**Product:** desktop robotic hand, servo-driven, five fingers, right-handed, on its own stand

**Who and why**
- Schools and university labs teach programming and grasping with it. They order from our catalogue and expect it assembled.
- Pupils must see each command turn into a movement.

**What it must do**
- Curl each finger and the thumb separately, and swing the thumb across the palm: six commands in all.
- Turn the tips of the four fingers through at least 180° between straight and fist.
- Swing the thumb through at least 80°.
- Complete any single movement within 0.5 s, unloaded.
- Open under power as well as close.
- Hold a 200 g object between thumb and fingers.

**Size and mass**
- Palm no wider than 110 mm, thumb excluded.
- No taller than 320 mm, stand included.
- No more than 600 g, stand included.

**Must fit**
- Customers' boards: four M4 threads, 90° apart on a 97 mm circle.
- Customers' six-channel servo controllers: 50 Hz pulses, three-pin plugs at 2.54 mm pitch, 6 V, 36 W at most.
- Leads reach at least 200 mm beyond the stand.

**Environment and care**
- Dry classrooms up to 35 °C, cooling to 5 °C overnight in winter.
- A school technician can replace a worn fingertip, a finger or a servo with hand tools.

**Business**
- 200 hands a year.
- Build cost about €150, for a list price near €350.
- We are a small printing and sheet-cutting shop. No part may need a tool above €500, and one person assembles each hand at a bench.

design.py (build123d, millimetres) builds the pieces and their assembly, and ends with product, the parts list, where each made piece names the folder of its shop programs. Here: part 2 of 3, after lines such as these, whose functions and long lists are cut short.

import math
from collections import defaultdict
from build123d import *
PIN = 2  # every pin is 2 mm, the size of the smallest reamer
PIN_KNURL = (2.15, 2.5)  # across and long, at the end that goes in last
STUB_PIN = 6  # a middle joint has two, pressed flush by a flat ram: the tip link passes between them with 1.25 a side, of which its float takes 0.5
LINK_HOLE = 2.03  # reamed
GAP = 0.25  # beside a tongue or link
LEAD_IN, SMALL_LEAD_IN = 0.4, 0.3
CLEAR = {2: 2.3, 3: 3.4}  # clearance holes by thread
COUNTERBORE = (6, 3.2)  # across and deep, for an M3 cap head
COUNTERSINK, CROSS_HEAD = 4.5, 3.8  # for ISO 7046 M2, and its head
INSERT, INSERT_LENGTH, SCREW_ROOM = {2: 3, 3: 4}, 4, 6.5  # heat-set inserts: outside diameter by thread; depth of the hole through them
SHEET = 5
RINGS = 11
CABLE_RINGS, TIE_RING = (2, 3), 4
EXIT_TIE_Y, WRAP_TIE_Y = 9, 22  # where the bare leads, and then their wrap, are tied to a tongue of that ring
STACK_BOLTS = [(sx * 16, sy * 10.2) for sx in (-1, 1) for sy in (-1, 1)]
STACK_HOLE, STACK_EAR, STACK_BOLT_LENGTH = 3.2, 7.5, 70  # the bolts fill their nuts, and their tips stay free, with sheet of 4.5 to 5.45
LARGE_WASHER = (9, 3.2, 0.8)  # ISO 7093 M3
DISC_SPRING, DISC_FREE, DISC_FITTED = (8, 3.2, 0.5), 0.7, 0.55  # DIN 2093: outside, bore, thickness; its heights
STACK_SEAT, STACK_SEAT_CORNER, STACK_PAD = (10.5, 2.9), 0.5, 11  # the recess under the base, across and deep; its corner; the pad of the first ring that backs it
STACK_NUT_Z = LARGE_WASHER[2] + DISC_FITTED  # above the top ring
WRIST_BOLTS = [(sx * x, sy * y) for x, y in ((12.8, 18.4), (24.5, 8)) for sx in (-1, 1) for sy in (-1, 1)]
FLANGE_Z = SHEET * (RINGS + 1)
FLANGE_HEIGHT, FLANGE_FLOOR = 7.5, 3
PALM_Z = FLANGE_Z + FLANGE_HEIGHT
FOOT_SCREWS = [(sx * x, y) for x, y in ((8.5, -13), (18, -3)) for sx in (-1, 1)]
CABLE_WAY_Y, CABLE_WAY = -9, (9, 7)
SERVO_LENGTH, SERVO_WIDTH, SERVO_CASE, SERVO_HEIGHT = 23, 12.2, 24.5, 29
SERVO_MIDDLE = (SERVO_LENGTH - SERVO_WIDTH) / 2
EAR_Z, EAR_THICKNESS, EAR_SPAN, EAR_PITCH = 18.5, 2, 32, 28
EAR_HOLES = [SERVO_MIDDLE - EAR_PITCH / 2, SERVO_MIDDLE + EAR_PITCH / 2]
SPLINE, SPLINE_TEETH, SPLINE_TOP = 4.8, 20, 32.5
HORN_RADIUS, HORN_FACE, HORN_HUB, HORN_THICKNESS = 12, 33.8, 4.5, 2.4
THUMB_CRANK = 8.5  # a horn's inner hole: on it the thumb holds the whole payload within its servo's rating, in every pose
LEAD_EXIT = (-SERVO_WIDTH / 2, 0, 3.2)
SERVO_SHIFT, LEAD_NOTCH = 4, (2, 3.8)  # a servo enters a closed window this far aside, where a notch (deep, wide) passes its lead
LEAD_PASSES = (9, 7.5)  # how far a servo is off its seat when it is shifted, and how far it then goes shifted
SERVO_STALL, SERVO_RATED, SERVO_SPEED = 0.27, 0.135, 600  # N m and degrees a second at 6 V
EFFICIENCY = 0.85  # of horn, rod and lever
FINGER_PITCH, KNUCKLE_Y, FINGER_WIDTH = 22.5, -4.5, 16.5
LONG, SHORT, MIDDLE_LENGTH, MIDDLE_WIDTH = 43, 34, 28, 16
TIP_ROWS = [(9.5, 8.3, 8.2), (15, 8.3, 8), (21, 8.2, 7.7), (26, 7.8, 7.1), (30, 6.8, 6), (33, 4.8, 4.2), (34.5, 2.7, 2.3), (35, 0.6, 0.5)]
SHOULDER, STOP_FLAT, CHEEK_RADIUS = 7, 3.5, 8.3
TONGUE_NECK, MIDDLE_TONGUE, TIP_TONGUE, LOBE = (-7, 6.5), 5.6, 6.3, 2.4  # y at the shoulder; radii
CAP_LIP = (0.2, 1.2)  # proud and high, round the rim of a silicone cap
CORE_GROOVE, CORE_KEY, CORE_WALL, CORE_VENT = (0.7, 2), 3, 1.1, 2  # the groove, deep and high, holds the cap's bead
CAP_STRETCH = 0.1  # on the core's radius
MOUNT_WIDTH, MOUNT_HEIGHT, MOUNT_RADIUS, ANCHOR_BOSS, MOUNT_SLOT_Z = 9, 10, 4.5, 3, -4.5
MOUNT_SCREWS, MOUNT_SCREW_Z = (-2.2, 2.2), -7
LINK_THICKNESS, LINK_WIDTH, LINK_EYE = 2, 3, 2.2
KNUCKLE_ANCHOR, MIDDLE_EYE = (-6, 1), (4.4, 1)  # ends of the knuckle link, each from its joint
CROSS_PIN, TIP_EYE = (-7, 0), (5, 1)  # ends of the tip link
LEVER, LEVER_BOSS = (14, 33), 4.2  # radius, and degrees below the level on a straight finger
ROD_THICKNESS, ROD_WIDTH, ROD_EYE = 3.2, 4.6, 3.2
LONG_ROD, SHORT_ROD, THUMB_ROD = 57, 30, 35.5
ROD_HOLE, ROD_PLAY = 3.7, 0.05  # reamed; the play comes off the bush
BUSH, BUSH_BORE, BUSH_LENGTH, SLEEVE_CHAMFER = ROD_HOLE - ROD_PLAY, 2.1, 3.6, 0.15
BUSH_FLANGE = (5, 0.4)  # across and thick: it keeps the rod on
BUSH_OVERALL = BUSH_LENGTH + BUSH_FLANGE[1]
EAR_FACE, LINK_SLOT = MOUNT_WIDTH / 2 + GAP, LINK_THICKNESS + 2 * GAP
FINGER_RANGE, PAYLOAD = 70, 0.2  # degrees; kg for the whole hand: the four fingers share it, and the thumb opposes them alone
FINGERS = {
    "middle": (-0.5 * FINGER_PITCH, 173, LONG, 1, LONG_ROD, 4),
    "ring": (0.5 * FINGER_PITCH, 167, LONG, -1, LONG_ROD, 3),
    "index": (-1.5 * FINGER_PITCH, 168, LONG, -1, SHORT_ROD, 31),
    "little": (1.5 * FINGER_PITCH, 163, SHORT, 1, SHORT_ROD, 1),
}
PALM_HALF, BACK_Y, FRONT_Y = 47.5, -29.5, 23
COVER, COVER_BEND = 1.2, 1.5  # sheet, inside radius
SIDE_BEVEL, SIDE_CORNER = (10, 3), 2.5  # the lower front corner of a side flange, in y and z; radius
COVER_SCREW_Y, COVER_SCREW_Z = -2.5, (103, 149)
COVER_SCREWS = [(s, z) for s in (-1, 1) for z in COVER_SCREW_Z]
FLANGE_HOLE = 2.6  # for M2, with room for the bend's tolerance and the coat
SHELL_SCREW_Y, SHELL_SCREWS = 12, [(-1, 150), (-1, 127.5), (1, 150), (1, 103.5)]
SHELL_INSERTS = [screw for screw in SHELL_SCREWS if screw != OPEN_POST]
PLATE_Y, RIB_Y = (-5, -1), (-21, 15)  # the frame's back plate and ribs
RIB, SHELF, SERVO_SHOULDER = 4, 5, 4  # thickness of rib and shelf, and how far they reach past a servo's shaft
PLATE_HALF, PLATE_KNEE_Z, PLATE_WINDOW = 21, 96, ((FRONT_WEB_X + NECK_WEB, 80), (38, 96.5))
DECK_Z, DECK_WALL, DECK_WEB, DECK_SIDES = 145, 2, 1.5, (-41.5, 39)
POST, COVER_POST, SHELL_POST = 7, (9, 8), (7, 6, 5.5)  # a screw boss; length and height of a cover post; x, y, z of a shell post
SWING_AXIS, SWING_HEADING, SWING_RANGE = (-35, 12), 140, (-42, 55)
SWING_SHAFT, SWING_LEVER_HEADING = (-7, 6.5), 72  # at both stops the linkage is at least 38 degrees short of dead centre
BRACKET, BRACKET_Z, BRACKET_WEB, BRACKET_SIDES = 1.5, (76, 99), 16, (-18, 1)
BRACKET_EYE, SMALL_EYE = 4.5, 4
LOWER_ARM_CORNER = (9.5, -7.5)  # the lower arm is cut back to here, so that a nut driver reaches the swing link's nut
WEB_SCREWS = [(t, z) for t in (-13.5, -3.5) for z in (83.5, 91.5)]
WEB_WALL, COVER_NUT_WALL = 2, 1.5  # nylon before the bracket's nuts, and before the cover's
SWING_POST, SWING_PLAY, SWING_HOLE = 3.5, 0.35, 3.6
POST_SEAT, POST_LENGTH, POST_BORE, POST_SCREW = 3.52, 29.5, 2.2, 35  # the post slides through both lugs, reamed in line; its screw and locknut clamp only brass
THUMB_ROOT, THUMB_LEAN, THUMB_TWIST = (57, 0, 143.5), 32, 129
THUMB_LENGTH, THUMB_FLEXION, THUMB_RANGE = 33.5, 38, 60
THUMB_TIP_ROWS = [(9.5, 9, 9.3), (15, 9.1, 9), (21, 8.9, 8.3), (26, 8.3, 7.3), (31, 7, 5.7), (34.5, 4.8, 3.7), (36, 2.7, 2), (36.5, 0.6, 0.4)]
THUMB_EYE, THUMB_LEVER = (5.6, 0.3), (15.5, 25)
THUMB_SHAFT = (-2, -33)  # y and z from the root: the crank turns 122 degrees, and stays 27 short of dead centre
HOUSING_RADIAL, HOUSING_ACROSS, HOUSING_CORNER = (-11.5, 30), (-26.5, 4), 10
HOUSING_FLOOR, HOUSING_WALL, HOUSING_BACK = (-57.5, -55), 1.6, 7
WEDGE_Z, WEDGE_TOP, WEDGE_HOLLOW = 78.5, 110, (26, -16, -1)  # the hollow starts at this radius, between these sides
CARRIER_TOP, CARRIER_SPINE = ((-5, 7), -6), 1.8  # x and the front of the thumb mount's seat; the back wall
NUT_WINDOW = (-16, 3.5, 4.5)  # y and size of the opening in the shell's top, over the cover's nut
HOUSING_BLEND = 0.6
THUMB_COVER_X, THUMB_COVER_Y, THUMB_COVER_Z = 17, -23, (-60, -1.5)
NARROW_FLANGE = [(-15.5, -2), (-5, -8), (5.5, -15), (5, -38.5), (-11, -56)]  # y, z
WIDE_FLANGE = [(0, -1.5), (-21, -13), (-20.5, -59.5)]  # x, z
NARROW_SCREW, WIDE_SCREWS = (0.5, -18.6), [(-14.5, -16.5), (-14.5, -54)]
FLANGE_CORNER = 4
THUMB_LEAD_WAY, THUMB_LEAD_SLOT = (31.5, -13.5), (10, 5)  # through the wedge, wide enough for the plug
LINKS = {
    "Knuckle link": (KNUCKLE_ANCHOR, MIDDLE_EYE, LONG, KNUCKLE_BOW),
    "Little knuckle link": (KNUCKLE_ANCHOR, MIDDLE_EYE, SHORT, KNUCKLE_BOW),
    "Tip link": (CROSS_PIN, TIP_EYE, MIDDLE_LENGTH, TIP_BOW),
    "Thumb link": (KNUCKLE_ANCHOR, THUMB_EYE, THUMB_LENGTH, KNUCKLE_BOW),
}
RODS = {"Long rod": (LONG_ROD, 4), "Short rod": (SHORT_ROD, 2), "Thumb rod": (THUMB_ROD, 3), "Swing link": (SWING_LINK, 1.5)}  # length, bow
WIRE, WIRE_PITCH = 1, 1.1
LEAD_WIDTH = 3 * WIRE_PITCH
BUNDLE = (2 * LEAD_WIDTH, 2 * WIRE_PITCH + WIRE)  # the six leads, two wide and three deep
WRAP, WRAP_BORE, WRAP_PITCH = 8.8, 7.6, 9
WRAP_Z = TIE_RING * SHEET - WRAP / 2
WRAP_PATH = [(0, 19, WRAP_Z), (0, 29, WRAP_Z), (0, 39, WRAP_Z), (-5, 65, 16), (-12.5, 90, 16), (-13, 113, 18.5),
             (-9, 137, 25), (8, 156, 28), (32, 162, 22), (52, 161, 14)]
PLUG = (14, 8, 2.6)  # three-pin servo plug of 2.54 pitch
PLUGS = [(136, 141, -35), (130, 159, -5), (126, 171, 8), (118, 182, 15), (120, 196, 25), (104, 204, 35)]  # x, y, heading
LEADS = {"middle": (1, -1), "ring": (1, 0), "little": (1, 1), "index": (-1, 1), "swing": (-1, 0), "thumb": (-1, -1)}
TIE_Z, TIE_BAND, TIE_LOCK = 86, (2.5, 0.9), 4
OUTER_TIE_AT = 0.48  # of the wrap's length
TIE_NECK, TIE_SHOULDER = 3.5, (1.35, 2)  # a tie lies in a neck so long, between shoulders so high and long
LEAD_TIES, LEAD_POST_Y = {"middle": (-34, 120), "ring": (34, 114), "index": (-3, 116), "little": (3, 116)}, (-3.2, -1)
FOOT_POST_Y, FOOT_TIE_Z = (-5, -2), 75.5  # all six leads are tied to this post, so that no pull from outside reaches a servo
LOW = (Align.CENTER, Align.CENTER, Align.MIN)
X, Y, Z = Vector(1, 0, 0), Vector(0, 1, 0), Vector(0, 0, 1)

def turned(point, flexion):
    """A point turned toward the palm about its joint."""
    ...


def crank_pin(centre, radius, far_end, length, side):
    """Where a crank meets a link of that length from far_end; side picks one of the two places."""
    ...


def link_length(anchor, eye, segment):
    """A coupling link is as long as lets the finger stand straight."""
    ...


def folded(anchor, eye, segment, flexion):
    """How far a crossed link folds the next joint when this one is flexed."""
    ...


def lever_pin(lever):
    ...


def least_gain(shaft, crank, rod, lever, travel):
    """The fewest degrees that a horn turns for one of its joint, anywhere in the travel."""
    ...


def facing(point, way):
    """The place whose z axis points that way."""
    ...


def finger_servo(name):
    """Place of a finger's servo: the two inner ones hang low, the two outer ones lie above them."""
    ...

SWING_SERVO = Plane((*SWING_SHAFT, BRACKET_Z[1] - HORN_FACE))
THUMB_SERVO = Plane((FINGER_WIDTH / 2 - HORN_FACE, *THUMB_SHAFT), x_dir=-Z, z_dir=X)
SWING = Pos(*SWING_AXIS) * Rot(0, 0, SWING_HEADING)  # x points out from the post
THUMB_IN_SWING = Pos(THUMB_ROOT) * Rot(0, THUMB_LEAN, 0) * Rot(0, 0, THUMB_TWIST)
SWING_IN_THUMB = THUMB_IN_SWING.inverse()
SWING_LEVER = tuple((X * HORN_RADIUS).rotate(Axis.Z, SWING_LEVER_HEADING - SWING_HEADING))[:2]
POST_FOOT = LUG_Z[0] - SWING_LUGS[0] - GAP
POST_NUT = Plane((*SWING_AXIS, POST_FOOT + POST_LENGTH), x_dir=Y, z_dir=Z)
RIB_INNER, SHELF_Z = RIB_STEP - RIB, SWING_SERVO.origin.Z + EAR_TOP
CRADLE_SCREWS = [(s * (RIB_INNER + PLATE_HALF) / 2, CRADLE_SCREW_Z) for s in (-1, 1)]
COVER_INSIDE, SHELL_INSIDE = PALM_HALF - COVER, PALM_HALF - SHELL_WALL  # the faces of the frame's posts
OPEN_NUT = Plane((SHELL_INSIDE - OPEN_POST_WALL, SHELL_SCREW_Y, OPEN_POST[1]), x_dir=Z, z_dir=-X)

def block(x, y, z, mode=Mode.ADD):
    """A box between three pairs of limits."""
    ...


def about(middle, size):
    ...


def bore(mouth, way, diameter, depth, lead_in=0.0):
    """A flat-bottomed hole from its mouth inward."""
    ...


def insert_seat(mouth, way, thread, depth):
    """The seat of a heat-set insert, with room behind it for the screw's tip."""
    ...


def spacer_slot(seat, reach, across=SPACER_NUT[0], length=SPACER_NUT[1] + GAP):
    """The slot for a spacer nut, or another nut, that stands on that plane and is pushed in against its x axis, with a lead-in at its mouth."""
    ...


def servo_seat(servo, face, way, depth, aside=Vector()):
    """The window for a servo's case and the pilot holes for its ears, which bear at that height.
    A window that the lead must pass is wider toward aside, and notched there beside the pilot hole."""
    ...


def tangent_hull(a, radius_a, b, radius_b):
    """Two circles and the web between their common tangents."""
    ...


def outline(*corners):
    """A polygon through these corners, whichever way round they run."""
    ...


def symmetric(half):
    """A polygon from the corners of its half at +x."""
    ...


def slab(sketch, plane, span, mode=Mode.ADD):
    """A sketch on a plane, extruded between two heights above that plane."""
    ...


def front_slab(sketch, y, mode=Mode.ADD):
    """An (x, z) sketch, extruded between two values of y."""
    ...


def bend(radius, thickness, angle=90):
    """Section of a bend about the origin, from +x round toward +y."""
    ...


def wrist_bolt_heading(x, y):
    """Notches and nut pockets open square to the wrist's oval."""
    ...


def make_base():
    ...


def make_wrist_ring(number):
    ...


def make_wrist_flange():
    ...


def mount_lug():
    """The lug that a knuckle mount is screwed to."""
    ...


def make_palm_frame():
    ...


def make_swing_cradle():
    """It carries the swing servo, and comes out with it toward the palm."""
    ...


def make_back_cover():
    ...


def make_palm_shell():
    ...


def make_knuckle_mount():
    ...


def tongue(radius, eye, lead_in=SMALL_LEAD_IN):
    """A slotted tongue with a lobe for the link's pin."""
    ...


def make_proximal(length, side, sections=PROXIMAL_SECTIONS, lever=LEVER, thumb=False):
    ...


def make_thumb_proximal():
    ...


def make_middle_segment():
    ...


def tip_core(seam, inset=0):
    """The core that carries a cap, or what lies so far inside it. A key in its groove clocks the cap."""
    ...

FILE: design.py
def make_tip_joint(rows=TIP_ROWS, eye=TIP_EYE):
    seam, half_width, half_depth = rows[0]
    with BuildPart() as joint:
        add(tongue(TIP_TONGUE, eye))
        with BuildSketch(Plane.XY.offset(SHOULDER)):
            Circle(half_width) if half_width == half_depth else Ellipse(half_width, half_depth)
        extrude(amount=seam - SHOULDER)
        add(tip_core(seam))
        add(tip_core(seam, CORE_WALL), mode=Mode.SUBTRACT)
        bore((0, 0, seam), -Z, CORE_VENT, seam - SHOULDER)  # the air under the cap leaves here
    return joint.part


def tip_outside(rows):
    seam, half_width, half_depth = rows[0]
    with BuildPart() as tip:
        for z, *half_axes in rows:
            with BuildSketch(Plane.XY.offset(z)):
                Ellipse(*half_axes)
        loft()
        with BuildSketch(Plane.XY.offset(seam)):
            Ellipse(half_width + CAP_LIP[0], half_depth + CAP_LIP[0])
        extrude(amount=CAP_LIP[1])
    return tip.part


def make_fingertip(rows=TIP_ROWS):
    """A silicone cap. It is stretched over its core until its bead drops into the groove, and is peeled off when worn."""
    with BuildPart() as cap:
        add(tip_outside(rows))
        add(tip_core(rows[0][0], CAP_STRETCH), mode=Mode.SUBTRACT)
    return cap.part


def link_outline(length, bow, width, eye):
    """A link between (0, 0) and (length, 0) that bows toward +y through the corners in bow, each (x, y, radius)."""
    with BuildSketch() as sketch:
        with BuildLine() as spine:
            path = Polyline((0, 0), *[corner[:2] for corner in bow], (length, 0), mode=Mode.PRIVATE)
            path = Wire(path.edges())
            for x, y, radius in bow:
                path = path.fillet_2d(radius, [path.vertices().sort_by_distance((x, y))[0]])
            add(path.offset_2d(width / 2))
        make_face()
        with Locations((0, 0), (length, 0)):
            Circle(eye)
    return sketch.sketch


def coupling_link_outline(anchor, eye, segment, bow):
    return link_outline(link_length(anchor, eye, segment), bow, LINK_WIDTH, LINK_EYE)


def make_link(name):
    with BuildPart() as link:
        extrude(coupling_link_outline(*LINKS[name]), LINK_THICKNESS, dir=Z)
        for x in (0, link_length(*LINKS[name][:3])):
            bore((x, 0, 0), Z, LINK_HOLE, LINK_THICKNESS)
    return link.part


def make_rod(name):
    length, bow = RODS[name]
    with BuildPart() as rod:
        with BuildSketch():
            SlotArc(Edge.make_three_point_arc((0, 0), (length / 2, bow), (length, 0)), ROD_WIDTH)
            with Locations((0, 0), (length, 0)):
                Circle(ROD_EYE)
                Circle(ROD_HOLE / 2, mode=Mode.SUBTRACT)
        extrude(amount=ROD_THICKNESS)
        chamfer([edge for edge in rod.edges().filter_by(GeomType.CIRCLE) if abs(edge.radius - ROD_HOLE / 2) < 0.01], SMALL_LEAD_IN)
    return rod.part


def make_pivot_bush():
    """A screw clamps it, and a rod turns on it under its flange."""
    with BuildPart() as bush:
        Cylinder(BUSH / 2, BUSH_LENGTH, align=LOW)
        chamfer(bush.edges().group_by(Axis.Z)[0], SLEEVE_CHAMFER)
        with Locations((0, 0, BUSH_LENGTH)):
            Cylinder(BUSH_FLANGE[0] / 2, BUSH_FLANGE[1], align=LOW)
        bore((0, 0, 0), Z, BUSH_BORE, BUSH_OVERALL)
    return bush.part


def make_swing_post():
    with BuildPart() as post:
        Cylinder(SWING_POST / 2, POST_LENGTH, align=LOW)
        chamfer(post.edges().filter_by(GeomType.CIRCLE), SLEEVE_CHAMFER)
        bore((0, 0, 0), Z, POST_BORE, POST_LENGTH)
    return post.part


# ---- Thumb housing, about the thumb's root ----
def housing_outline(inset=0):
    """Plan of the thumb's housing: a rounded box, square to the swing arm, with one corner cut off by the cover."""
    (near, far), (round_side, open_side) = HOUSING_RADIAL, HOUSING_ACROSS
    with BuildSketch() as box:
        add(outline((near + inset, round_side + inset), (far - inset, round_side + inset), (far - inset, open_side + inset), (near + inset, open_side + inset)))
        fillet(box.vertices().group_by(Axis.Y)[0], HOUSING_CORNER - inset)
    with BuildSketch() as sketch:
        add(box.sketch, rotation=-THUMB_TWIST)
        with Locations((0, THUMB_COVER_Y + COVER + inset)):
            Rectangle(100, 100, align=(Align.CENTER, Align.MIN), mode=Mode.INTERSECT)
    return sketch.sketch


HOUSING_LID = -MOUNT_HEIGHT - HOUSING_WALL  # underside of the top
WIDE_SEAT = THUMB_COVER_Y + COVER + HOUSING_WALL  # y of the bosses behind the cover's wide flange
COVER_NUT = Plane((WIDE_SCREWS[0][0], WIDE_SEAT + COVER_NUT_WALL, WIDE_SCREWS[0][1]), x_dir=Z, z_dir=Y)


def web_nut(t, z):
    """Place of a bracket screw's nut, about the swing post; its x axis points out of the nearer side of the wedge."""
    return Plane((BRACKET_WEB + WEB_WALL, t, z), x_dir=Y if t > sum(BRACKET_SIDES) / 2 else -Y, z_dir=X).location

def make_thumb_carrier():
    ear_face, narrow_seat = THUMB_SERVO.origin.X + EAR_Z, THUMB_COVER_X - COVER
    (top_x, top_y), (start, *sides) = CARRIER_TOP, WEDGE_HOLLOW
    swing, outer = Plane(SWING_IN_THUMB), THUMB_ROOT[0]
    wedge = outline((BRACKET_WEB, WEDGE_Z), (outer, WEDGE_Z), (outer, WEDGE_TOP), (start, WEDGE_TOP), (BRACKET_WEB, BRACKET_Z[1] - DECK_WALL))
    with BuildPart() as carrier:
        # Wedge and floor
        slab(wedge, Plane(SWING_IN_THUMB * Plane.XZ.location), [-side for side in BRACKET_SIDES])
        slab(housing_outline(), Plane.XY, (-WEDGE_TOP, HOUSING_FLOOR[0]), Mode.INTERSECT)
        slab(housing_outline(), Plane.XY, HOUSING_FLOOR)
        with BuildPart(mode=Mode.SUBTRACT):  # the wedge is hollow
            slab(outline((start, sides[0]), (outer, sides[0]), (outer, sides[1]), (start, sides[1])), swing, (WEDGE_Z + DECK_WALL, WEDGE_TOP))
            slab(housing_outline(HOUSING_WALL + 1), Plane.XY, (-WEDGE_TOP, HOUSING_FLOOR[1]), Mode.INTERSECT)
        with BuildSketch(swing.offset(WEDGE_Z)):
            with Locations(THUMB_LEAD_WAY):
                RectangleRounded(*THUMB_LEAD_SLOT, 1.5)
        extrude(amount=BRACKET_Z[1] - WEDGE_Z, mode=Mode.SUBTRACT)

        # Servo wall, back wall and top
        block((ear_face - RIB, ear_face), (WIDE_SEAT, HOUSING_BACK), (HOUSING_FLOOR[1], HOUSING_LID))
        block((ear_face, top_x[1]), (HOUSING_BACK - CARRIER_SPINE, HOUSING_BACK), (HOUSING_FLOOR[1], HOUSING_LID))
        block((ear_face, top_x[1]), (top_y - DECK_WALL, HOUSING_BACK), (HOUSING_LID - DECK_WALL, HOUSING_LID))
        block(top_x, (top_y, HOUSING_BACK), (HOUSING_LID, -MOUNT_HEIGHT))
        add(mount_lug())
        servo_seat(THUMB_SERVO, EAR_Z, -1, RIB, -Y)

        # Bosses for the cover
        y, z = NARROW_SCREW
        block((top_x[1], narrow_seat), about(y, POST), about(z, POST))
        block(about(top_x[1] - 1.5, POST), about(y, POST), (z - 1, HOUSING_LID))
        insert_seat((narrow_seat, y, z), -X, 3, SCREW_ROOM)
        upper, lower = [(x, WIDE_SEAT, z) for x, z in WIDE_SCREWS]
        for (x, y, z), top in ((upper, HOUSING_LID), (lower, lower[2] + POST / 2)):
            block((x - POST / 2, ear_face - RIB), (y, y + POST + 1), (z - POST / 2, top))
            bore((x, y, z), -Y, POST - 2, HOUSING_WALL)
        insert_seat(lower, Y, 2, SCREW_ROOM)
        bore(upper, Y, CLEAR[2], COVER_NUT_WALL)
        spacer_slot(COVER_NUT, HOUSING_LID - upper[2])

        # The bracket's screws find hexagon nuts that are pushed in from the sides
        for t, z in WEB_SCREWS:
            spacer_slot(Plane(SWING_IN_THUMB * web_nut(t, z)), min(abs(side - t) for side in BRACKET_SIDES))
            bore(swing.from_local_coords((BRACKET_WEB, t, z)), swing.x_dir, CLEAR[2], WEB_WALL)
    return carrier.part


def make_thumb_shell():
    window_y, *window = NUT_WINDOW
    with BuildPart() as shell:
        slab(housing_outline(), Plane.XY, (HOUSING_FLOOR[1], -MOUNT_HEIGHT))
        fillet(shell.edges().group_by(Axis.Z)[-1], HOUSING_BLEND)
        slab(housing_outline(HOUSING_WALL), Plane.XY, (HOUSING_FLOOR[1], HOUSING_LID), Mode.SUBTRACT)
        # Open toward the cover, where the carrier and the rod are
        block((CARRIER_TOP[0][0] - GAP, THUMB_COVER_X + RIB), (THUMB_COVER_Y, HOUSING_BACK + GAP), (HOUSING_FLOOR[1], 0), Mode.SUBTRACT)
        for x, z in WIDE_SCREWS:
            bore((x, THUMB_COVER_Y, z), Y, FLANGE_HOLE, RIB)
        block(about(WIDE_SCREWS[0][0], window[0]), about(window_y, window[1]), (HOUSING_LID, 0), Mode.SUBTRACT)
    return shell.part


THUMB_BEND = (THUMB_COVER_X - COVER - COVER_BEND, THUMB_COVER_Y + COVER + COVER_BEND)


def thumb_cover_flange(root, corners, screws, hole):
    with BuildSketch() as sketch:
        add(outline((root, THUMB_COVER_Z[1]), *corners, (root, THUMB_COVER_Z[0])))
        fillet([v for v in sketch.vertices() if abs(v.X - root) > 1], FLANGE_CORNER)
        with Locations(*screws):
            Circle(hole / 2, mode=Mode.SUBTRACT)
    return sketch.sketch


def narrow_flange():
    return thumb_cover_flange(THUMB_BEND[1], NARROW_FLANGE, [NARROW_SCREW], CLEAR[3])


def wide_flange():
    return thumb_cover_flange(THUMB_BEND[0], WIDE_FLANGE, WIDE_SCREWS, FLANGE_HOLE)


def make_thumb_cover():
    with BuildPart() as cover:
        front_slab(wide_flange(), (THUMB_COVER_Y, THUMB_COVER_Y + COVER))
        slab(Pos(THUMB_BEND) * Rot(0, 0, -90) * bend(COVER_BEND, COVER), Plane.XY, THUMB_COVER_Z)
        slab(narrow_flange(), Plane.YZ, (THUMB_COVER_X - COVER, THUMB_COVER_X))
    return cover.part


BRACKET_ROOT = BRACKET_WEB - 2 * BRACKET  # where the arms leave their bends


def bracket_arm():
    """The upper arm of the swing bracket, about the post."""
    with BuildSketch() as sketch:
        add(tangent_hull((0, 0), BRACKET_EYE, SWING_LEVER, SMALL_EYE))
        near, far = BRACKET_SIDES
        add(outline((0, far), (BRACKET_ROOT, far), (BRACKET_ROOT, near), (BRACKET_ROOT - SMALL_EYE, near), (SWING_LEVER[0] - 1, SWING_LEVER[1] - 3.5)))
    return sketch.sketch


def lower_arm():
    (near, far), (x, y) = BRACKET_SIDES, LOWER_ARM_CORNER
    with BuildSketch() as sketch:
        add(outline((0, far), (BRACKET_ROOT, far), (BRACKET_ROOT, near), (x, near), (x, y), (0, -BRACKET_EYE)))
        fillet(sketch.vertices().sort_by_distance((x, y))[0], SIDE_CORNER)
        Circle(BRACKET_EYE)
    return sketch.sketch


def make_thumb_bracket():
    low, high = BRACKET_Z
    with BuildPart() as bracket:
        block((BRACKET_WEB - BRACKET, BRACKET_WEB), BRACKET_SIDES, (low + 2 * BRACKET, high - 2 * BRACKET))
        for arm, face, way, start in ((lower_arm(), low, 1, -90), (bracket_arm(), high, -1, 0)):
            front_slab(Pos(BRACKET_ROOT, face + way * 2 * BRACKET) * Rot(0, 0, start) * bend(BRACKET, BRACKET), BRACKET_SIDES)
            slab(arm, Plane.XY, (face, face + way * BRACKET))
        bore((0, 0, low), Z, SWING_HOLE, high - low)
        bore((*SWING_LEVER, high), -Z, BUSH_BORE, BRACKET)
        for t, z in WEB_SCREWS:
            bore((BRACKET_WEB, t, z), -X, CLEAR[2], BRACKET)
    return bracket.part


# ---- Bought parts ----
PAN_HEAD = {2: (4, 1.6), 2.5: (5, 2.1), 3: (5.6, 2.4)}  # ISO 7045: across, high
CAP_HEAD = {2: (3.8, 2), 3: (5.5, 3)}  # ISO 4762
TAPPING_HEAD, BUTTON_HEAD, HEXAGON_HEAD = (3.8, 1.66), (5.7, 1.65), (5.5, 2)
WASHER = (7, 3.2, 0.5)  # ISO 7089 M3


def cross_recess(across):
    with BuildSketch() as sketch:
        Rectangle(across * 0.5, across * 0.13)
        Rectangle(across * 0.13, across * 0.5)
    return sketch.sketch


def make_screw(thread, length, head=None, socket=0):
    """A screw with a cross recess, or with a hexagon socket of that size."""
    across, high = head or PAN_HEAD[thread]
    with BuildPart() as screw:
        Cylinder(across / 2, high, align=LOW)
        fillet(screw.edges().group_by(Axis.Z)[-1], high * (0.1 if head in CAP_HEAD.values() else 0.55))
        with Locations((0, 0, -length)):
            Cylinder(thread / 2, length, align=LOW)
        with BuildSketch(Plane.XY.offset(high)):
            RegularPolygon(socket / 2, 6, major_radius=False) if socket else add(cross_recess(across))
        extrude(amount=-high * 0.6, mode=Mode.SUBTRACT)
    return screw.part


def make_stack_bolt():
    with BuildPart() as bolt:
        with BuildSketch():
            RegularPolygon(HEXAGON_HEAD[0] / 2, 6, major_radius=False)
        extrude(amount=HEXAGON_HEAD[1])
        with Locations((0, 0, -STACK_BOLT_LENGTH)):
            Cylinder(3 / 2, STACK_BOLT_LENGTH, align=LOW)
    return bolt.part


def make_countersunk(thread, length):
    """A countersunk screw with a cross recess."""
    cone, rim = COUNTERSINK / 2, CROSS_HEAD / 2
    with BuildPart() as screw:
        with BuildSketch(Plane.XZ):
            add(outline((0, 0), (rim, 0), (rim, rim - cone), (thread / 2, thread / 2 - cone), (thread / 2, -length), (0, -length)))
        revolve(axis=Axis.Z)
        extrude(cross_recess(CROSS_HEAD), -thread / 2, mode=Mode.SUBTRACT)
    return screw.part


def make_nut(thread, across, hexagon, high):
    with BuildPart() as nut:
        with BuildSketch():
            RegularPolygon(across / 2, 6, major_radius=False)
        extrude(amount=hexagon)
        Cylinder(across / 2 - 0.2, high, align=LOW)
        bore((0, 0, 0), Z, thread, high)
    return nut.part


def make_ring(outside, inside, length, align=Align.MIN):
    """An insert or washer."""
    with BuildPart() as ring:
        Cylinder(outside / 2, length, align=(Align.CENTER, Align.CENTER, align))
        Cylinder(inside / 2, 2 * length, mode=Mode.SUBTRACT)
    return ring.part


def make_disc_spring():
    """It is drawn as a flat ring of its fitted height."""
    return make_ring(*DISC_SPRING[:2], DISC_FITTED)


def make_pin(length):
    """A hinge pin. Its knurl's ridges bite into the nylon; only the grooves between them are drawn."""
    with BuildPart() as pin:
        Cylinder(PIN / 2, length, align=LOW)
        chamfer(pin.edges().filter_by(GeomType.CIRCLE), SMALL_LEAD_IN)
        with BuildSketch(Plane.XY.offset(length)):
            with PolarLocations(PIN / 2, 10, 18):
                Rectangle(0.15, 0.15, rotation=45)
        extrude(amount=-PIN_KNURL[1], mode=Mode.SUBTRACT)
    return pin.part


def spline():
    """The servo's 20-tooth output spline."""
    return outline(*[turned((0, SPLINE / 2 - 0.25 * (k % 2)), 180 * k / SPLINE_TEETH) for k in range(2 * SPLINE_TEETH)])


def make_servo():
    with BuildPart() as servo:
        with BuildSketch():
            with Locations((SERVO_MIDDLE, 0)):
                RectangleRounded(SERVO_LENGTH, SERVO_WIDTH, 0.8)
        extrude(amount=SERVO_CASE)
        with BuildSketch(Plane.XY.offset(EAR_Z)):
            with Locations((SERVO_MIDDLE, 0)):
                RectangleRounded(EAR_SPAN, SERVO_WIDTH - 0.4, 1)
            with Locations(*[(x, 0) for x in EAR_HOLES]):
                Circle(1.1, mode=Mode.SUBTRACT)
        extrude(amount=EAR_THICKNESS)
        with BuildSketch(Plane.XY.offset(SERVO_CASE)):  # gear tower
            Circle(SERVO_WIDTH / 2 - 0.3)
            with Locations((SERVO_WIDTH / 2, 0)):
                Circle(2.7)
        extrude(amount=SERVO_HEIGHT - SERVO_CASE)
        bore((0, 0, SERVO_HEIGHT), -Z, SPLINE + 0.06, 5)
    return servo.part


def make_servo_shaft():
    with BuildPart() as shaft:
        with Locations((0, 0, SERVO_HEIGHT - 5)):
            Cylinder(SPLINE / 2, 5, align=LOW)
        slab(spline(), Plane.XY, (SERVO_HEIGHT, SPLINE_TOP))
        bore((0, 0, SPLINE_TOP), -Z, 2.5, 5)
    return shaft.part


def make_horn():
    with BuildPart() as horn:
        slab(tangent_hull((0, 0), 3.6, (HORN_RADIUS, 0), 2.5), Plane.XY, (HORN_FACE - HORN_THICKNESS, HORN_FACE))
        with Locations((0, 0, HORN_FACE - HORN_HUB)):
            Cylinder(3.5, HORN_HUB, align=LOW)
        slab(spline(), Plane.XY, (SERVO_HEIGHT, SPLINE_TOP), Mode.SUBTRACT)
        bore((0, 0, HORN_FACE), -Z, 2.7, HORN_HUB)
        for x in (THUMB_CRANK, HORN_RADIUS):
            bore((x, 0, HORN_FACE), -Z, 2, HORN_THICKNESS)
    return horn.part


WRAP_LINE = Edge.make_spline([Vector(p) for p in WRAP_PATH], tangents=[Y, Vector(1, -0.05, -0.3)])


def make_spiral_wrap():
    """Its turns are drawn as slanting grooves."""
    with BuildPart() as wrap:
        with BuildSketch(Plane(WRAP_LINE @ 0, z_dir=WRAP_LINE % 0)):
            Circle(WRAP / 2)
            Circle(WRAP_BORE / 2, mode=Mode.SUBTRACT)
        sweep(path=WRAP_LINE)
        turns = int(WRAP_LINE.length / WRAP_PITCH)
        groove = make_ring(WRAP + 2, WRAP - 0.5, 0.8)
        with Locations(*[facing(WRAP_LINE @ (k / turns), WRAP_LINE % (k / turns)) * Rot(12, 0, 0) for k in range(2, turns)]):
            add(groove, mode=Mode.SUBTRACT)
    return wrap.part


def make_plug():
    length, width, high = PLUG
    with BuildPart() as plug:
        block((0, length), about(0, width), (0, high))
        chamfer(plug.edges().filter_by(Axis.X).group_by(Axis.Z)[0], 0.6)  # the key
        for k in (-1, 0, 1):
            block((length - 6, length), about(k * 2.54, 1), about(high / 2, 1), Mode.SUBTRACT)
            block((4, 7), about(k * 2.54, 1.6), (high - 0.6, high), Mode.SUBTRACT)
    return plug.part


def make_cable_tie():
    """Round the swing post and the thumb's lead."""
    with BuildPart() as tie:
        slab(tangent_hull((0, 0), SWING_POST / 2 + TIE_BAND[1], (3.4, 0), 2.8), Plane.XY, about(0, TIE_BAND[0]))
        block((-2, 2), (-6, -2.4), about(0, 4))
        slab(tangent_hull((0, 0), SWING_POST / 2, (3.4, 0), 1.9), Plane.XY, about(0, 5), Mode.SUBTRACT)
    return tie.part


def tie_lock(top):
    """The lock of a tie, with the slot for its tail, on a band whose inside lies at that y."""
    block(about(0, TIE_LOCK), (top + TIE_BAND[1] / 2, top + TIE_LOCK), about(0, TIE_LOCK))
    block(about(0, 2 * TIE_BAND[1]), (top + TIE_BAND[1], top + TIE_LOCK), about(0, TIE_BAND[0]), Mode.SUBTRACT)


def make_post_tie(width, before, behind):
    """Round a post and the bare leads on it."""
    band = TIE_BAND[1]
    with BuildPart() as tie:
        with BuildSketch():
            with Locations((0, (before - behind) / 2)):
                RectangleRounded(width + 2 * band, before + behind + 2 * band, band)
                Rectangle(width, before + behind, mode=Mode.SUBTRACT)
        extrude(amount=TIE_BAND[0] / 2, both=True)
        tie_lock(before)
    return tie.part


def make_wrap_tie():
    """Round the wrap and the tongue of the ring above it."""
    top = WRAP / 2 + SHEET
    with BuildPart() as tie:
        for band, mode in ((TIE_BAND[1], Mode.ADD), (0, Mode.SUBTRACT)):
            with BuildSketch():
                Circle(WRAP / 2 + band)
                add(symmetric([(WRAP / 2 + band, 0), (BUNDLE[0] / 2 + band, top + band)]))
            extrude(amount=TIE_BAND[0] / 2, both=True, mode=mode)
        tie_lock(top)
    return tie.part


def make_outer_tie():
    """Round the wrap, half way to the plugs."""
    with BuildPart() as tie:
        add(make_ring(WRAP + 2 * TIE_BAND[1], WRAP, TIE_BAND[0], Align.CENTER))
        tie_lock(WRAP / 2)
    return tie.part


# ---- Where the copies stand, what moves with what, and the order of work ----
places, bodies = defaultdict(list), defaultdict(list, frame=[])
joins, joints, loops, drives, tools = [], [], [], [], []


def copy(piece, body, place):
    places[piece].append(place)
    bodies[body].append(f"{piece}-{len(places[piece])}")
    return bodies[body][-1]


def xyz(vector):
    return [round(v, 4) for v in Vector(vector)]


def spot(place, *point):
    return (place * Pos(*point)).position


def way_of(place, direction):
    return spot(place, *direction) - place.position


def put(copies, way=None, travel=40):
    step = {"put": copies if isinstance(copies, list) else [copies]}
    return step if way is None else {**step, "from": xyz(Vector(way).normalized()), "travel": travel}


def hinge(name, on, moves, point, axis, **more):
    joints.append({"name": name, "type": "hinge", "on": on, "moves": moves, "at": xyz(point), "axis": xyz(axis), **more})


def loop(first, second, point, axis):
    loops.append({"between": [first, second], "at": xyz(point), "axis": xyz(axis)})


def fastener(piece, body, point, way, travel=20):
    """A screw, nut or bush that is put on from that way."""
    return put(copy(piece, body, facing(point, way)), way, travel)


def insert(thread, host, body, point, way):
    """A brass insert whose face is at the point."""
    name = copy(f"Insert M{thread}", body, facing(point, way))
    joins.append([name, host, "press"])
    return put(name, way, 10)


def spacer_nut(body, place):
    return put(copy("Spacer nut", body, place), way_of(place, X), 10)


def through_window(unit, out, aside):
    """A servo goes in base first. While the root of its lead passes the notch, it is held aside."""
    first, second = LEAD_PASSES
    shift = aside * SERVO_SHIFT
    return {"put": unit, "path": [xyz(move) for move in (out * first, shift, out * second, -shift, out * 35)]}


def pin(length, host, body, segment, point, side, middle=0):
    """A pin pressed in along a segment's hinges from that side, its knurl last."""
    name = copy(f"Pin 2x{length}", body, segment * Pos(middle - side * length / 2, *point) * Rot(0, 90 * side, 0))
    joins.append([name, host, "press"])
    return put(name, way_of(segment, X * side), length + 8)


def pivot(screw, body, point, way):
    """A screw clamps a bush on a horn or on a lever's insert, and a rod turns on the bush."""
    return [fastener("Pivot bush", body, point, way, 6), fastener(screw, body, point + way * BUSH_OVERALL, way, 12)]


def flat_link(place, x, start, end):
    """Place of a link or rod between two (y, z) points, its underside at x."""
    return place * Plane((x, *start), x_dir=(0, end[0] - start[0], end[1] - start[1]), z_dir=X).location


def servo_drive(name, body, servo, horn_pin, joint, gain, ears_up):
    """A servo with its horn pointing at horn_pin. Gives its two copies, and the steps that fit its horn and its ear screws."""
    shaft = servo.z_dir
    face = servo.origin + shaft * HORN_FACE
    horn = Plane(servo.origin, x_dir=horn_pin - face, z_dir=shaft).location
    unit = [copy("Servo", body, servo.location), copy("Servo shaft", f"{name} horn", horn)]
    hinge(f"{name} servo", body, f"{name} horn", face, shaft)
    # The gain is that of mid stroke, where it is least; toward the ends it is about 10% more, and on the thumb up to 70%
    drives.append({"joint": joint, "by": unit, "rated": round(SERVO_RATED * gain * EFFICIENCY, 3), "peak": round(SERVO_STALL * gain * EFFICIENCY, 3),
                   "speed": round(SERVO_SPEED / gain, -1), "brake": False})
    # The screws in horn, shaft, lever and thumb bracket are set with thread locker, which is not listed
    fit_horn = [put(copy("Horn", f"{name} horn", horn), shaft, 6), fastener("Horn screw", f"{name} horn", face, shaft, 8)]
    screws = [fastener("Servo screw", body, servo.from_local_coords((x, 0, EAR_Z + EAR_THICKNESS * ears_up)), shaft if ears_up else -shaft, 8) for x in EAR_HOLES]
    return unit, fit_horn, screws


def mount_screws(body, root):
    return [fastener("Mount screw", body, spot(root, x, MOUNT_RADIUS, MOUNT_SCREW_Z), way_of(root, Y), 14) for x in MOUNT_SCREWS]


def coupling(piece, body, joint, flexion, carried_by):
    """A crossed link from its anchor near one joint to the tongue of the next. Gives its copy, the way it points, and the place of the segment that it folds."""
    anchor, eye, length, _ = LINKS[piece]
    fold = folded(anchor, eye, length, flexion)
    follower = joint * Rot(-flexion, 0, 0) * Pos(0, 0, length) * Rot(-fold, 0, 0)
    end = spot(joint.inverse() * follower, 0, *eye)
    place = flat_link(joint, -LINK_THICKNESS / 2, anchor, (end.Y, end.Z))
    hinge(body, carried_by, body, spot(joint, 0, *anchor), way_of(joint, -X))
    return copy(piece, body, place), way_of(place, X), follower, fold


def fingertip(name, pieces, place, eye, link, link_body):
    """The group of a tip joint, its cap and its link."""
    body = f"{name} tip"
    joint, cap = (copy(piece, body, place) for piece in pieces)
    joins.append([cap, joint, "snap"])
    loop(link_body, body, spot(place, 0, *eye), way_of(place, X))
    return {"group": body, "steps": [put(joint), put(cap, way_of(place, Z), 25), put(link, way_of(place, -Z), 12), pin(8, joint, body, place, eye, 1)]}


def knuckle(root, body, proximal, segment, segment_body, side):
    """Steps that pin a mount into a proximal segment."""
    mount = copy("Knuckle mount", body, root)
    return [put(mount, way_of(root, -Z), 20), pin(8, mount, body, root, KNUCKLE_ANCHOR, -side), pin(16, proximal, segment_body, segment, (0, 0), -side)]


def rod_drive(name, piece, root, x, shaft, crank, lever, flexion, body):
    """Places a rod between horn and lever. Gives its copy and its two ends in (y, z)."""
    top = turned(lever_pin(lever), flexion)
    bottom = crank_pin(shaft, crank, top, RODS[piece][0], -1)
    rod = copy(piece, f"{name} rod", flat_link(root, x - ROD_THICKNESS / 2, bottom, top))
    loop(f"{name} rod", body, spot(root, x, *top), way_of(root, X))
    return rod, bottom, top


def finger(name):
    """Gives the steps that fit a finger's servo, and those that build the finger and fit it."""
    x, z, length, side, rod_length, flexion = FINGERS[name]
    root, servo, low, out = Pos(x, KNUCKLE_Y, z), finger_servo(name), rod_length == LONG_ROD, X * side
    proximal_body, middle_body = f"{name} proximal", f"{name} middle"
    first = root * Rot(-flexion, 0, 0)
    hinge(f"{name} knuckle", "frame", proximal_body, root.position, -X, range=[-flexion, FINGER_RANGE - flexion])
    link, _, second, fold = coupling("Knuckle link" if length == LONG else "Little knuckle link", f"{name} knuckle link", root, flexion, "frame")
    hinge(f"{name} middle joint", proximal_body, middle_body, second.position, -X)
    tip_link, tip_way, third, _ = coupling("Tip link", f"{name} tip link", first * Pos(0, 0, length), fold, proximal_body)
    hinge(f"{name} tip joint", middle_body, f"{name} tip", third.position, -X)
    loop(f"{name} knuckle link", middle_body, spot(second, 0, *MIDDLE_EYE), X)

    proximal = copy({"middle": "Middle proximal", "little": "Little proximal"}.get(name, "Proximal"), proximal_body, first)
    middle = copy("Middle segment", middle_body, second)
    tip = fingertip(name, ("Tip joint", "Fingertip"), third, TIP_EYE, tip_link, f"{name} tip link")
    outer = {"group": middle_body, "steps": [put(middle), put(link, way_of(second, -Z), 12), pin(8, middle, middle_body, second, MIDDLE_EYE, 1),
                                             tip, put(f"@{name} tip", tip_way, 50), pin(16, middle, middle_body, third, (0, 0), 1)]}
    steps = [put(proximal), insert(2, proximal, proximal_body, spot(first, side * EAR_FACE, *lever_pin(LEVER)), -out),
             outer, {"put": [f"@{middle_body}"], "path": [xyz(way_of(first, move)) for move in ((0, 2.5, 4), (0, 8, 60))]},
             *[pin(STUB_PIN, proximal, proximal_body, second, (0, 0), s, s * (FINGER_WIDTH - STUB_PIN) / 2) for s in (-1, 1)],
             pin(16, proximal, proximal_body, first * Pos(0, 0, length), CROSS_PIN, 1), *knuckle(root, "frame", proximal, first, proximal_body, side)]

    horn_x = side * (EAR_FACE - BUSH_LENGTH)
    rod_x, shaft = side * (EAR_FACE - BUSH_LENGTH / 2), (servo.origin.Y - KNUCKLE_Y, -rod_length)
    rod, bottom, top = rod_drive(name, "Long rod" if low else "Short rod", root, rod_x, shaft, HORN_RADIUS, LEVER, flexion, proximal_body)
    horn_pin = spot(root, horn_x, *bottom)
    unit, fit_horn, ear_screws = servo_drive(name, "frame", servo, horn_pin, f"{name} knuckle", LEVER[0] / HORN_RADIUS, not low)
    hinge(f"{name} rod", f"{name} horn", f"{name} rod", horn_pin, X)
    at_horn = pivot("Rod screw", f"{name} horn", horn_pin, out)
    at_lever = pivot("Lever screw", proximal_body, spot(root, side * EAR_FACE, *top), -out)
    tools.append({"on": tip["steps"][1]["put"][0], "at": xyz(spot(third, 0, 0, TIP_ROWS[-1][0])), "payload_kg": PAYLOAD / len(FINGERS)})
    if low:  # the rod goes in with the servo
        fit_servo = [{"group": f"{name} drive", "steps": [put(unit), *fit_horn, put(rod, out, 6), *at_horn]}, put(f"@{name} drive", -Y, 45), *ear_screws]
    else:  # the rod goes in with the finger
        fit_servo = [through_window(unit, out, -Z), *ear_screws, *fit_horn]
        steps += [put(rod, -Y, 15), *at_lever]
    return fit_servo, [{"group": f"{name} finger", "steps": steps}, put(f"@{name} finger", Z, 50), *mount_screws("frame", root), *(at_lever if low else at_horn)]


def thumb():
    """Gives the steps that build the thumb on its carrier and bracket."""
    root, body = SWING * THUMB_IN_SWING, "thumb carrier"
    first, across, up = root * Rot(-THUMB_FLEXION, 0, 0), way_of(root, X), way_of(root, Z)
    hinge("thumb root", body, "thumb proximal", root.position, -across, range=[-THUMB_FLEXION, THUMB_RANGE - THUMB_FLEXION])
    link, link_way, second, _ = coupling("Thumb link", "thumb link", root, THUMB_FLEXION, body)
    hinge("thumb tip joint", "thumb proximal", "thumb tip", second.position, -across)
    proximal = copy("Thumb proximal", "thumb proximal", first)
    tip = fingertip("thumb", ("Thumb tip joint", "Thumb tip"), second, THUMB_EYE, link, "thumb link")
    tools.append({"on": "Thumb tip-1", "at": xyz(spot(second, 0, 0, THUMB_TIP_ROWS[-1][0])), "payload_kg": PAYLOAD})

    rod, bottom, top = rod_drive("thumb", "Thumb rod", root, (FINGER_WIDTH + BUSH_LENGTH) / 2, THUMB_SHAFT, THUMB_CRANK, THUMB_LEVER, THUMB_FLEXION, "thumb proximal")
    horn_pin = spot(root, FINGER_WIDTH / 2, *bottom)
    # The payload at the tip asks 0.22 N m of the straight thumb, where the gain is 3, and 0.195 at mid stroke, where it is 1.77
    gain = least_gain(THUMB_SHAFT, THUMB_CRANK, THUMB_ROD, THUMB_LEVER, THUMB_RANGE)
    unit, fit_horn, ear_screws = servo_drive("thumb", body, Plane(root * THUMB_SERVO.location), horn_pin, "thumb root", gain, True)
    hinge("thumb rod", "thumb horn", "thumb rod", horn_pin, across)
    digit = [put(proximal), insert(2, proximal, "thumb proximal", spot(root, FINGER_WIDTH / 2, *top), across),
             tip, put("@thumb tip", link_way, 55), pin(16, proximal, "thumb proximal", second, (0, 0), 1),
             *knuckle(root, body, proximal, first, "thumb proximal", 1), put(rod, across, 6),
             *pivot("Lever screw", "thumb proximal", spot(root, FINGER_WIDTH / 2, *top), across)]

    carrier, outward, palmward = copy("Thumb carrier", body, root), way_of(SWING, X), way_of(root, Y)
    x, z = WIDE_SCREWS[1]
    return [put(carrier), insert(2, carrier, body, spot(root, x, WIDE_SEAT, z), -palmward),
            insert(3, carrier, body, spot(root, THUMB_COVER_X - COVER, *NARROW_SCREW), across),
            through_window(unit, across, -palmward), *ear_screws, *fit_horn,
            *[spacer_nut(body, SWING * web_nut(t, z)) for t, z in WEB_SCREWS],
            put(copy("Thumb bracket", body, SWING), -outward, 20),
            *[fastener("Bracket screw", body, spot(SWING, BRACKET_WEB - BRACKET, t, z), -outward, 10) for t, z in WEB_SCREWS],
            spacer_nut(body, root * COVER_NUT.location), put(copy("Thumb shell", body, root), up, 55),
            {"group": "thumb digit", "steps": digit}, put("@thumb digit", up, 50), *mount_screws(body, root), *pivot("Rod screw", "thumb horn", horn_pin, across),
            put(copy("Thumb cover", body, root), across - palmward, 30),
            fastener("Thumb cover screw", body, spot(root, THUMB_COVER_X, *NARROW_SCREW), across),
            *[fastener("Long cover screw", body, spot(root, x, THUMB_COVER_Y, z), -palmward) for x, z in WIDE_SCREWS]]


def swing():
    """The parallelogram that swings the thumb. Gives the steps that fit its servo, and those that hang the thumb on it."""
    hinge("thumb swing", "frame", "thumb carrier", (*SWING_AXIS, BRACKET_Z[0]), Z, range=list(SWING_RANGE))
    lever = spot(SWING, *SWING_LEVER, BRACKET_Z[1])
    horn_pin = lever + Vector(SWING_SHAFT) - Vector(SWING_AXIS)
    unit, fit_horn, ear_screws = servo_drive("swing", "frame", SWING_SERVO, horn_pin, "thumb swing", 1, False)
    link = copy("Swing link", "swing link", Plane(lever + Z * (BUSH_LENGTH - ROD_THICKNESS) / 2, x_dir=horn_pin - lever, z_dir=Z).location)
    hinge("swing link", "swing horn", "swing link", horn_pin, Z)
    loop("swing link", "thumb carrier", lever, Z)
    drive = [put(copy("Swing cradle", "frame", Location())), put(unit, -Z, 20), *ear_screws, *fit_horn, put(link, Z, 6), *pivot("Rod screw", "swing horn", horn_pin, Z)]
    return ([{"group": "swing drive", "steps": drive}, {"put": ["@swing drive"], "path": [[0, 0, 4.5], [0, 35, 0]]},
             *[fastener("Cradle screw", "frame", (x, PLATE_Y[1] + RIB, z), Y) for x, z in CRADLE_SCREWS]],
            [put(copy("Post nut", "frame", POST_NUT.location), Y, 10), {"group": "thumb", "steps": thumb()}, put("@thumb", way_of(SWING, X), 40),
             put(copy("Swing post", "frame", Pos(*SWING_AXIS, POST_FOOT)), -Z, POST_LENGTH + 2),
             fastener("Post screw", "frame", (*SWING_AXIS, POST_FOOT), -Z, POST_SCREW + 2),
             *pivot("Swing screw", "thumb carrier", lever, Z), fastener("Swing nut", "thumb carrier", lever - Z * BRACKET, -Z, 8)])


def tie(piece, place, *round_these):
    name = copy(piece, "frame", place)
    joins.extend([name, other, "tie"] for other in round_these)
    return {"put": [name], "in_place": "tied"}

def hand():
    """Gives the steps from the bare frame to the hand on its top ring. Servos, fingers, thumb and covers go on and come off with the wrist in place."""
    frame = copy("Palm frame", "frame", Location())
    flange = copy("Wrist flange", "frame", Pos(0, 0, FLANGE_Z))
    fit_swing, fit_thumb = swing()
    fit = {name: finger(name) for name in FINGERS}
    top_ring = copy(f"Wrist ring {RINGS}", "frame", Pos(0, 0, SHEET * RINGS))
    wrist = [put(flange), *[put(copy("Wrist nut", "frame", Pos(x, y, FLANGE_Z + FLANGE_FLOOR) * Rot(0, 0, wrist_bolt_heading(x, y))), Z, 8) for x, y in WRIST_BOLTS]]
    return [put(frame), *[insert(3, frame, "frame", (x, y, PALM_Z), -Z) for x, y in FOOT_SCREWS],
            *[insert(2, frame, "frame", (s * COVER_INSIDE, COVER_SCREW_Y, z), X * s) for s, z in COVER_SCREWS],
            *[insert(2, frame, "frame", (s * SHELL_INSIDE, SHELL_SCREW_Y, z), X * s) for s, z in SHELL_INSERTS],
            {"group": "flange", "steps": wrist}, put("@flange", -Z, 15),
            *[fastener("Foot screw", "frame", (x, y, FLANGE_Z + COUNTERBORE[1]), -Z) for x, y in FOOT_SCREWS],
            *[put(copy(piece, "frame", Pos(x, y, FLANGE_Z + z)), -Z, 8) for x, y in STACK_BOLTS
              for piece, z in (("Stack nut", STACK_NUT_Z), ("Disc spring", LARGE_WASHER[2]), ("Stack washer", 0))], put(top_ring, -Z, 15),
            *[fastener(piece, "frame", (x, y, SHEET * RINGS - under), -Z) for x, y in WRIST_BOLTS for piece, under in (("Wrist washer", 0), ("Wrist screw", WASHER[2]))],
            *fit_swing, *[step for name in FINGERS for step in fit[name][0]], *fit["middle"][1], *fit["ring"][1], *fit["little"][1], *fit_thumb, *fit["index"][1],
            *[tie("Lead tie", Pos(x, LEAD_POST_Y[0], z), frame) for x, z in LEAD_TIES.values()],
            tie("Cable tie", Pos(*SWING_AXIS, TIE_Z) * Rot(0, 0, -90), "Swing post-1"), tie("Foot tie", Pos(0, FOOT_POST_Y[0], FOOT_TIE_Z) * Rot(0, 0, 180), frame),
            spacer_nut("frame", OPEN_NUT.location),
            {"put": [copy("Palm shell", "frame", Location())], "path": [[0, 10, 0], [0, 0, 15], [0, 15, 0], [100, 0, 0]]},
            *[fastener("Shell screw", "frame", (s * PALM_HALF, SHELL_SCREW_Y, z), X * s, 10) for s, z in SHELL_SCREWS],
            put(copy("Back cover", "frame", Location()), -Y, 45),
            *[fastener("Cover screw", "frame", (s * PALM_HALF, COVER_SCREW_Y, z), X * s, 10) for s, z in COVER_SCREWS]]


def whole():
    """The stand is built onto the upturned hand, so that the leads can be threaded through its rings."""
    steps = hand()
    rings = {n: put(copy(f"Wrist ring {n}", "frame", Pos(0, 0, SHEET * n)), -Z, 20) for n in range(1, RINGS)}
    wrap, ring, seat = copy("Spiral wrap", "frame", Location()), f"Wrist ring {TIE_RING}-1", STACK_SEAT[1]
    outer = Plane(WRAP_LINE @ OUTER_TIE_AT, x_dir=Z.cross(WRAP_LINE % OUTER_TIE_AT), z_dir=WRAP_LINE % OUTER_TIE_AT)
    return [*steps, *[rings[n] for n in range(RINGS - 1, TIE_RING - 1, -1)],
            tie("Exit tie", Plane.XZ.location * Pos(0, TIE_RING * SHEET, -EXIT_TIE_Y), ring), {"put": [wrap], "in_place": "wound"},
            tie("Wrap tie", Plane.XZ.location * Pos(0, WRAP_Z, -WRAP_TIE_Y), wrap, ring), tie("Outer tie", outer.location * Rot(0, 0, 45), wrap),
            *[rings[n] for n in range(TIE_RING - 1, 0, -1)], put(copy("Base", "frame", Location()), -Z, 15),
            *[fastener("Stack washer", "frame", (x, y, seat), -Z, 8) for x, y in STACK_BOLTS],
            *[fastener("Stack bolt", "frame", (x, y, seat - LARGE_WASHER[2]), -Z, STACK_BOLT_LENGTH + 5) for x, y in STACK_BOLTS],
            # The plugs come on the servos' leads and are threaded through with them; they are listed last
            put([copy("Plug", "frame", Pos(x, y) * Rot(0, 0, turn)) for x, y, turn in PLUGS], Z, 10)]


# ---- Leads ----
def lead(name, stations):
    """The three wires of a servo's lead: through the given (body, point, way) stations, down the wrist, along the wrap and to a plug.
    Where it must lie flat, a station also gives the way across it."""
    column, row = LEADS[name][0] * LEAD_WIDTH / 2, LEADS[name][1] * WIRE_PITCH
    x, y, turn = PLUGS[list(LEADS).index(name)]
    plug_way = X.rotate(Axis.Z, turn)
    foot_y, exit_z = FOOT_POST_Y[0] - BUNDLE[1] / 2, TIE_RING * SHEET - BUNDLE[1] / 2
    bundle = [*[(Vector(0, foot_y, z), -Z) for z in about(FOOT_TIE_Z, TIE_BAND[0])[::-1]],
              (Vector(0, CABLE_WAY_Y, PALM_Z - 2), -Z), (Vector(0, CABLE_WAY_Y, FLANGE_Z - 3), -Z), (Vector(0, -6, exit_z + 12), -Z),
              *[(Vector(0, y, exit_z), Y) for y in about(EXIT_TIE_Y, TIE_NECK + 2 * TIE_SHOULDER[1])], *[(WRAP_LINE @ (k / 14), WRAP_LINE % (k / 14)) for k in range(15)]]
    run = []
    for point, way in bundle:
        across = X if way == -Z else way.cross(Z).normalized()
        run.append(("frame", point + across * column + across.cross(way) * row, way, across))
    _, end, way, across = run[-1]  # the layers part as they leave the wrap
    fan = (Vector(x, y, PLUG[2] / 2) - end).normalized()
    run.append(("frame", end + way * 6 + fan * 14 + Z * row, fan, fan.cross(Z).normalized()))
    run.append(("frame", Vector(x, y, PLUG[2] / 2) - plug_way * 15, plug_way, plug_way.cross(Z)))
    run.append(("frame", Vector(x, y, PLUG[2] / 2), plug_way, plug_way.cross(Z) * 2.54 / WIRE_PITCH))
    for body, point, way, *flat in stations[::-1]:
        way, across = Vector(way).normalized(), run[0][3]
        if flat:
            across = flat[0] * math.copysign(1, flat[0].dot(across))
        run.insert(0, (body, Vector(point), way, (across - way * across.dot(way)).normalized()))
    return [{"d": WIRE, "finish": finish, "through": [[body, xyz(point + across * k * WIRE_PITCH), xyz(way)] for body, point, way, across in run]}
            for k, finish in ((-1, "#5a3420 plastic"), (0, "#d8301e plastic"), (1, "#f5a020 plastic"))]


def lead_exit(body, servo):
    return (body, spot(servo, *LEAD_EXIT), way_of(servo, -X))


def leads():
    root, carrier = SWING * THUMB_IN_SWING, "thumb carrier"
    out, aside = way_of(SWING, X), way_of(SWING, Y)
    thumb_servo = root * THUMB_SERVO.location
    routes = {}
    on_post, on_plate = LEAD_POST_Y[0] - WIRE / 2, PLATE_Y[0] - WIRE / 2 - 0.1
    bar_z = about(COVER_SCREW_Z[0], COVER_POST[1])
    for name, (tie_x, tie_z) in LEAD_TIES.items():
        start = lead_exit("frame", finger_servo(name).location)
        (x, y, z), s = start[1], math.copysign(1, tie_x)
        tied = [*[((tie_x, on_post, level), -Z, X) for level in about(tie_z, TIE_BAND[0])[::-1]], ((tie_x, on_plate, bar_z[1]), -Z, X)]
        if FINGERS[name][4] == LONG_ROD:  # forward, away from the crank above; down between servo and crossbar, and in behind the neck
            under = min(z - SERVO_LENGTH, bar_z[0]) - 1
            route = [(((x + tie_x) / 2, (y + on_post) / 2, z + 4), (tie_x - x, on_post - y, 0)), *tied, ((tie_x, on_plate, under), -Z, X),
                     ((s * 30.5, -14, under - 5.5), (-0.6 * s, -1, -0.3)), ((s * PLATE_HALF, -20, under - 8.5), (-s, 0, -0.2)),
                     ((8, -9, 83), (-1, 0.5, -0.2)) if s > 0 else ((-3, -15, 82.5), (1, 0.6, -0.4))]
        else:  # round the servo's corner and forward under it, away from the long rods; then down the plate
            route = [((s * 2, y - 3.2, z - 5), -Z, X), ((tie_x, y + 4.5, z - 9), (0, 1, -0.3), X), *tied, ((s * LEAD_WIDTH / 2, on_plate, SHELF_Z), -Z, X)]
        routes[name] = [start, *[("frame", *station) for station in route]]
    routes["swing"] = [lead_exit("frame", SWING_SERVO.location), ("frame", (-17, 5.5, 73), (0, -0.3, 1)),
                       ("frame", (-14.2, -0.2, 79.5), (0.8, -1, 0.4), Z), ("frame", (-7.5, -7.5, 82), (1, -0.5, 0))]
    routes["thumb"] = [lead_exit(carrier, thumb_servo), (carrier, spot(root, -20, 4, -21), way_of(root, (0.3, 1, 0))),
                       (carrier, spot(root, -16, 11, -30), way_of(root, -Z)),
                       (carrier, spot(SWING, 31, -15.5, 101), -Z - out * 0.2), (carrier, spot(SWING, *THUMB_LEAD_WAY, 88), -Z), (carrier, spot(SWING, *THUMB_LEAD_WAY, WEDGE_Z + 1), -Z),
                       (carrier, spot(SWING, 33, -5, 74.5), aside), (carrier, spot(SWING, 26, 4, 74), aside * 0.3 - out), (carrier, spot(SWING, 16, 5.5, 77), -out + Z * 0.4),
                       ("frame", (SWING_AXIS[0] - 5, SWING_AXIS[1] - 4, TIE_Z - 6.5), (1, 0, 0.4)), ("frame", (SWING_AXIS[0], SWING_AXIS[1] - 3.5, TIE_Z), Z),
                       ("frame", (-29, -3, 92), -Y), ("frame", (-27, -13, 86), (0.4, -1, -0.5)), ("frame", (-19.5, -19.5, 82), (1, 0, 0)),
                       ("frame", (-7.5, -12.5, 81.5), (1, 0.7, -0.2))]
    return [wire for name in LEADS for wire in lead(name, routes[name])]


if __name__ == "__main__":
    order = whole()

    def copies(name, piece):
        return [place * piece for place in places[name]]

    assembly = Compound(children=[
        *copies("Base", make_base()),  # Base
        *copies("Wrist ring 1", make_wrist_ring(1)),  # Wrist ring 1
        *copies("Wrist ring 2", make_wrist_ring(2)),  # Wrist ring 2
        *copies("Wrist ring 3", make_wrist_ring(3)),  # Wrist ring 3
        *copies("Wrist ring 4", make_wrist_ring(4)),  # Wrist ring 4
        *copies("Wrist ring 5", make_wrist_ring(5)),  # Wrist ring 5
        *copies("Wrist ring 6", make_wrist_ring(6)),  # Wrist ring 6
        *copies("Wrist ring 7", make_wrist_ring(7)),  # Wrist ring 7
        *copies("Wrist ring 8", make_wrist_ring(8)),  # Wrist ring 8
        *copies("Wrist ring 9", make_wrist_ring(9)),  # Wrist ring 9
        *copies("Wrist ring 10", make_wrist_ring(10)),  # Wrist ring 10
        *copies("Wrist ring 11", make_wrist_ring(11)),  # Wrist ring 11
        *copies("Wrist flange", make_wrist_flange()),  # Wrist flange
        *copies("Palm frame", make_palm_frame()),  # Palm frame
        *copies("Swing cradle", make_swing_cradle()),  # Swing cradle
        *copies("Back cover", make_back_cover()),  # Back cover
        *copies("Palm shell", make_palm_shell()),  # Palm shell
        *copies("Knuckle mount", make_knuckle_mount()),  # Knuckle mount
        *copies("Proximal", make_proximal(LONG, -1)),  # Proximal
        *copies("Middle proximal", make_proximal(LONG, 1)),  # Middle proximal
        *copies("Little proximal", make_proximal(SHORT, 1)),  # Little proximal
        *copies("Middle segment", make_middle_segment()),  # Middle segment
        *copies("Tip joint", make_tip_joint()),  # Tip joint
        *copies("Fingertip", make_fingertip()),  # Fingertip
        *copies("Thumb proximal", make_thumb_proximal()),  # Thumb proximal
        *copies("Thumb tip joint", make_tip_joint(THUMB_TIP_ROWS, THUMB_EYE)),  # Thumb tip joint
        *copies("Thumb tip", make_fingertip(THUMB_TIP_ROWS)),  # Thumb tip
        *copies("Knuckle link", make_link("Knuckle link")),  # Knuckle link
        *copies("Little knuckle link", make_link("Little knuckle link")),  # Little knuckle link
        *copies("Tip link", make_link("Tip link")),  # Tip link
        *copies("Thumb link", make_link("Thumb link")),  # Thumb link
        *copies("Long rod", make_rod("Long rod")),  # Long rod
        *copies("Short rod", make_rod("Short rod")),  # Short rod
        *copies("Thumb rod", make_rod("Thumb rod")),  # Thumb rod
        *copies("Swing link", make_rod("Swing link")),  # Swing link
        *copies("Pivot bush", make_pivot_bush()),  # Pivot bush
        *copies("Swing post", make_swing_post()),  # Swing post
        *copies("Thumb carrier", make_thumb_carrier()),  # Thumb carrier
        *copies("Thumb shell", make_thumb_shell()),  # Thumb shell
        *copies("Thumb cover", make_thumb_cover()),  # Thumb cover
        *copies("Thumb bracket", make_thumb_bracket()),  # Thumb bracket
        *copies("Servo", make_servo()),  # Servo
        *copies("Servo shaft", make_servo_shaft()),  # Servo shaft
        *copies("Horn", make_horn()),  # Horn
        *copies("Horn screw", make_screw(2.5, 5)),  # Horn screw
        *copies("Servo screw", make_screw(2, 6, TAPPING_HEAD)),  # Servo screw
        *copies("Lever screw", make_screw(2, 10)),  # Lever screw
        *copies("Cradle screw", make_screw(2, 8, TAPPING_HEAD)),  # Cradle screw
        *copies("Swing screw", make_screw(2, 10)),  # Swing screw
